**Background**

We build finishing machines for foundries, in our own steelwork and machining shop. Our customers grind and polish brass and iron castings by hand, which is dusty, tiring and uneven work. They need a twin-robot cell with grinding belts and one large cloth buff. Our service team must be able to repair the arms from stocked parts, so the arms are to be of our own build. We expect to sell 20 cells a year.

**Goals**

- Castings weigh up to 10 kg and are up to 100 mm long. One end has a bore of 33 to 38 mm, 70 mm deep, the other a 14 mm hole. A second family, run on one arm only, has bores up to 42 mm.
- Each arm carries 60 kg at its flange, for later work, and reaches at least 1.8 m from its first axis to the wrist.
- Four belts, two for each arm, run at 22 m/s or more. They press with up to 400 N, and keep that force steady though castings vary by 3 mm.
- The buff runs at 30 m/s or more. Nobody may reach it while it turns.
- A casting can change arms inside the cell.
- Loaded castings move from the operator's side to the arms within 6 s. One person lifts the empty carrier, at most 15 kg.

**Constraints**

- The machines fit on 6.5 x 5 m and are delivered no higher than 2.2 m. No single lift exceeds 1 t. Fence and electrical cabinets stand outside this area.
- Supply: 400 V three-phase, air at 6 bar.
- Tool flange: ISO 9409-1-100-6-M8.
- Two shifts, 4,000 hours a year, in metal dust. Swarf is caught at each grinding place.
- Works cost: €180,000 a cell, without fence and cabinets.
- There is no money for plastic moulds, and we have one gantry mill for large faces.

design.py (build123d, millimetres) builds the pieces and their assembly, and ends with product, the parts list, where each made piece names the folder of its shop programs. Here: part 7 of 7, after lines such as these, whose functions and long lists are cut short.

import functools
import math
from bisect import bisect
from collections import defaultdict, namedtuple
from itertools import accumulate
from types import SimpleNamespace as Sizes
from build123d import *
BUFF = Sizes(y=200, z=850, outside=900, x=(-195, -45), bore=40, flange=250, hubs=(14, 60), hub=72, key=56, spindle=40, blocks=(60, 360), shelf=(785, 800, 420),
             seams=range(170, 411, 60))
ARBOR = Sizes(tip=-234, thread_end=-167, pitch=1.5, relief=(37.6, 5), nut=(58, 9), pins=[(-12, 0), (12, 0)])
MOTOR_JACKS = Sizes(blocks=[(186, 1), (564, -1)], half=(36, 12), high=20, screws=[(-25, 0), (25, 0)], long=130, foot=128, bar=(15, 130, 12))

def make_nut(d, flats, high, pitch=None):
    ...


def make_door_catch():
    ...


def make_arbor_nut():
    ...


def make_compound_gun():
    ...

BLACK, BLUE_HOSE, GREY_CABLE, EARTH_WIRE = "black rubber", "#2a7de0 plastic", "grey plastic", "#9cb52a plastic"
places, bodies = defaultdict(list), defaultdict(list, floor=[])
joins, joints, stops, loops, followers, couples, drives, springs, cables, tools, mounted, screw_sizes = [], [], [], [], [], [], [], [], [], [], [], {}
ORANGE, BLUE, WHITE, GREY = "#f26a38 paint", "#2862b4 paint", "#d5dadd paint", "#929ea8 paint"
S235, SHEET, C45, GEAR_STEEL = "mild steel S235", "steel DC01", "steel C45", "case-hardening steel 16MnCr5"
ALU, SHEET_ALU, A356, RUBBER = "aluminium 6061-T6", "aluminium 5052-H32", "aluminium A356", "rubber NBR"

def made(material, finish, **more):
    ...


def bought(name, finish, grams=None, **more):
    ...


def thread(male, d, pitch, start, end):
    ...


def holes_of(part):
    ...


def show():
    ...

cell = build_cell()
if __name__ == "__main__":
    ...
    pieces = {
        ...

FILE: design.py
        "Lock bolt": bought("spring-locked guard lock, released by a solenoid, with two safety outputs, 24 V 8 W, 2500 N", "steel", 13),
        "Door catch": bought("coded tongue for a guard lock", "zinc steel", 190, threads=holes_of(make_door_catch())),
        "Filter fan": bought("filter fan 255 x 255, 250 m3/h, 24 V 20 W, IP54", "light grey plastic", 1500),
        "Buffer shelf": made(S235, BLUE),
        "Upper door": made(SHEET, "#1f3478 paint"),
        "Lower door": made(SHEET, "#1f3478 paint"),
        "Visor top": made(SHEET, WHITE),
        "Visor cheek": made(SHEET, WHITE),
        "Visor lug": made(S235, BLUE),
        "Bin floor": made(SHEET, BLUE),
        "Machine foot": bought("bolt-down machine foot 120 with swivel stud M16", BLACK, 1200, threads=[thread(True, 16, 2, 95, 36)]),
        "Foot nut": {"bought": "ISO4032 M16"},
        "Nut bar": made(S235, "zinc steel"),
        "Jack block": made(S235, "zinc steel"),
        "Motor jack": bought("hexagon screw DIN 933 M10x130", "zinc steel", threads=[thread(True, 10, 1.5, 0, -MOTOR_JACKS.long)]),
        "Jack nut": {"bought": "ISO4032 M10"},
        "Visor nut": bought("weld nut DIN 929 M10", WHITE, material=S235, threads=holes_of(make_nut(10, 17, 8))),
        "Spindle": made("alloy steel 42CrMo4", "steel", threads=[thread(True, BUFF.bore, ARBOR.pitch, ARBOR.tip, ARBOR.thread_end)]),
        "Pillow block": bought("pillow block bearing UCP208 with two set screws", "dark green paint", 1600),
        "Pillow block ring": bought("pillow block bearing UCP208 with two set screws", "steel", 400),
        "Spindle pulley": made(ALU, "aluminium"),
        "Motor pulley": made(ALU, "aluminium"),
        "Buff motor": bought("three-phase motor IEC 132 B3, 400 V 7.5 kW 1450 rpm", "#5d6f86 paint", 58000),
        "Buff motor shaft": bought("three-phase motor IEC 132 B3, 400 V 7.5 kW 1450 rpm", "steel", 4900),
        "Buff belt": bought("flat drive belt 44 x 1845, fitted with 2% stretch", BLACK, 300, material="rubber"),
        "Buff flange": made(ALU, "aluminium"),
        "Drive flange": made(C45, "blackened steel"),
        "Buff": bought("stitched cotton buff 900 x 150 x 40", "#d6d0c4 cloth", 24000),
        "Arbor nut": bought("slotted nut KM8, M40x1.5 left-hand", "steel", threads=holes_of(make_arbor_nut())),
        "Compound gun": bought("automatic compound spray gun", "aluminium", 600, threads=holes_of(make_compound_gun())),
        "Gun valve": bought("valve terminal, a 3/2 valve 24 V 2 W and two pressure regulators, IP65", "light grey plastic", 480),
        "Compound pot": bought("pressure pot 10 l for liquid polishing compound, 4 bar, with safety valve", "stainless steel", 7500),
        "Gun lever": bought("clamp lever with stud M8x22", "black plastic", 110, threads=[thread(True, 8, 1.25, 0, -22)]),
        "Visor lever": bought("clamp lever with stud M10x32", "black plastic", 130, threads=[thread(True, 10, 1.5, 0, -32)]),
        "Panel": made(SHEET_ALU, WHITE),
        "Stop button": bought("emergency stop button 22 mm, two break contacts 24 V", "red plastic", 50, threads=[thread(True, 22, 1, 0, -16)]),
        "Start button": bought("push button 22 mm, one make contact 24 V", "#1a8a86 plastic", 30, threads=[thread(True, 22, 1, 0, -16)]),
        "Speed knob": bought("potentiometer 10k for a 22 mm hole", "black plastic", 30, threads=[thread(True, 22, 1, 0, -16)]),
        "Display": bought("panel tachometer for a 22 mm hole, 24 V 2 W", "#2a1414 plastic", 40, threads=[thread(True, 22, 1, 0, -16)]),
        **{name: {"bought": "ISO4762 " + name.split()[1], "finish": "blackened steel"} for name in screw_sizes}}

    product = {
        "name": "Twin-robot grinding and polishing cell",
        "yearly": 20,
        "pieces": {name: entry if "bought" in entry else {"folder": name.lower().replace(" ", "_"), **entry} for name, entry in pieces.items()},
        "bodies": dict(bodies),
        # Screws are set with medium thread locker. The pillow blocks' rings are a light press fit, and their set screws lock them too
        "joins": joins,
        # The belts' tracking, the roller carriers, the buff motor's jacks and the visor are set by hand and then clamped: they have no joints
        "joints": joints, "stops": stops, "loops": loops, "followers": followers, "springs": springs,
        "couples": couples, "drives": drives, "tools": tools,
        # Rails, each with its breaker in the cabinet, which is left out with the fence, its locked doors and its light curtains; the cell may not run without them.
        # The emergency stop circuit, with the buffing machine's button, opens the drives' contactors. Each frame has an earth stud.
        # Each motor's lead has an earth core; in the arms it ends at the motor's earth screw, which so earths the casting that carries that motor.
        # 400 V, 3 x 25 A an arm: six servo drives; the power socket; power leads 1 to 3 (4 x 2.5 mm2; 17 A, 41 A peak) and 4 to 6 (4 x 0.5 mm2; 2 A, 6 A peak).
        # 24 V, 4 A an arm, through two contactors of the stop circuit, or a service key while the drives are off: the signal socket; the brake board, with a 5 A fuse,
        # a MOSFET for each brake as the second channel, and a line that reports a shorted one; a pair in each power lead.
        # 24 V, 0.1 A an arm: the signal socket; the measuring board, with a 0.25 A fuse, its cell, and RS-485 to the controller; a screened lead of three pairs to each resolver.
        # 400 V, 8 A a head, 15 A the buff, 1.1 A a table: inverters, with the tables' brake outputs and encoder inputs; the conduit on each column, and the floor ducts.
        # A table slows to 5 degrees a second before each end, and is braked while it presses on that stop, which takes the play out of its gears.
        # 24 V, 3 A: the cell's outputs for the valve blocks, the gun's valve, the filter fan and the door lock, and its inputs for the tables' end switches, the buff's standstill
        # sensor and the panel; a cable each. A safety relay releases the door lock and those of the fence's gates only when that sensor has given no pulse for 10 s and the contactor has been open for 120 s.
        # Air, 6 bar: the air units; the valve and regulator blocks; blue hoses to the cylinders, the chuck's ring and the union; ports in the union's face to the gripper.
        # The gun's valve pulses the gun with air, and keeps 3 bar on the pot, from which a hose feeds the gun with compound.
        "cables": cables,
        # The belts aren't wound in place: they slip on sideways, with the tensioner drawn in or the motor slid forward
        "order": cell.steps,
        "show": show(),
        # Anchors hold the arms, grinders, tables, post and buffing machine; the rear tie, the air units, the compound pot and the swarf boxes only stand on the floor
        "stands": False, "mounted": mounted,
        "spec": {"grams": 3400000, "volts": 400, "mates": [["Tool flange-1", "PCD 100"], ["Tool flange-2", "PCD 100"]]},  # two arms of 435 kg; the stations' mass is an estimate
    }
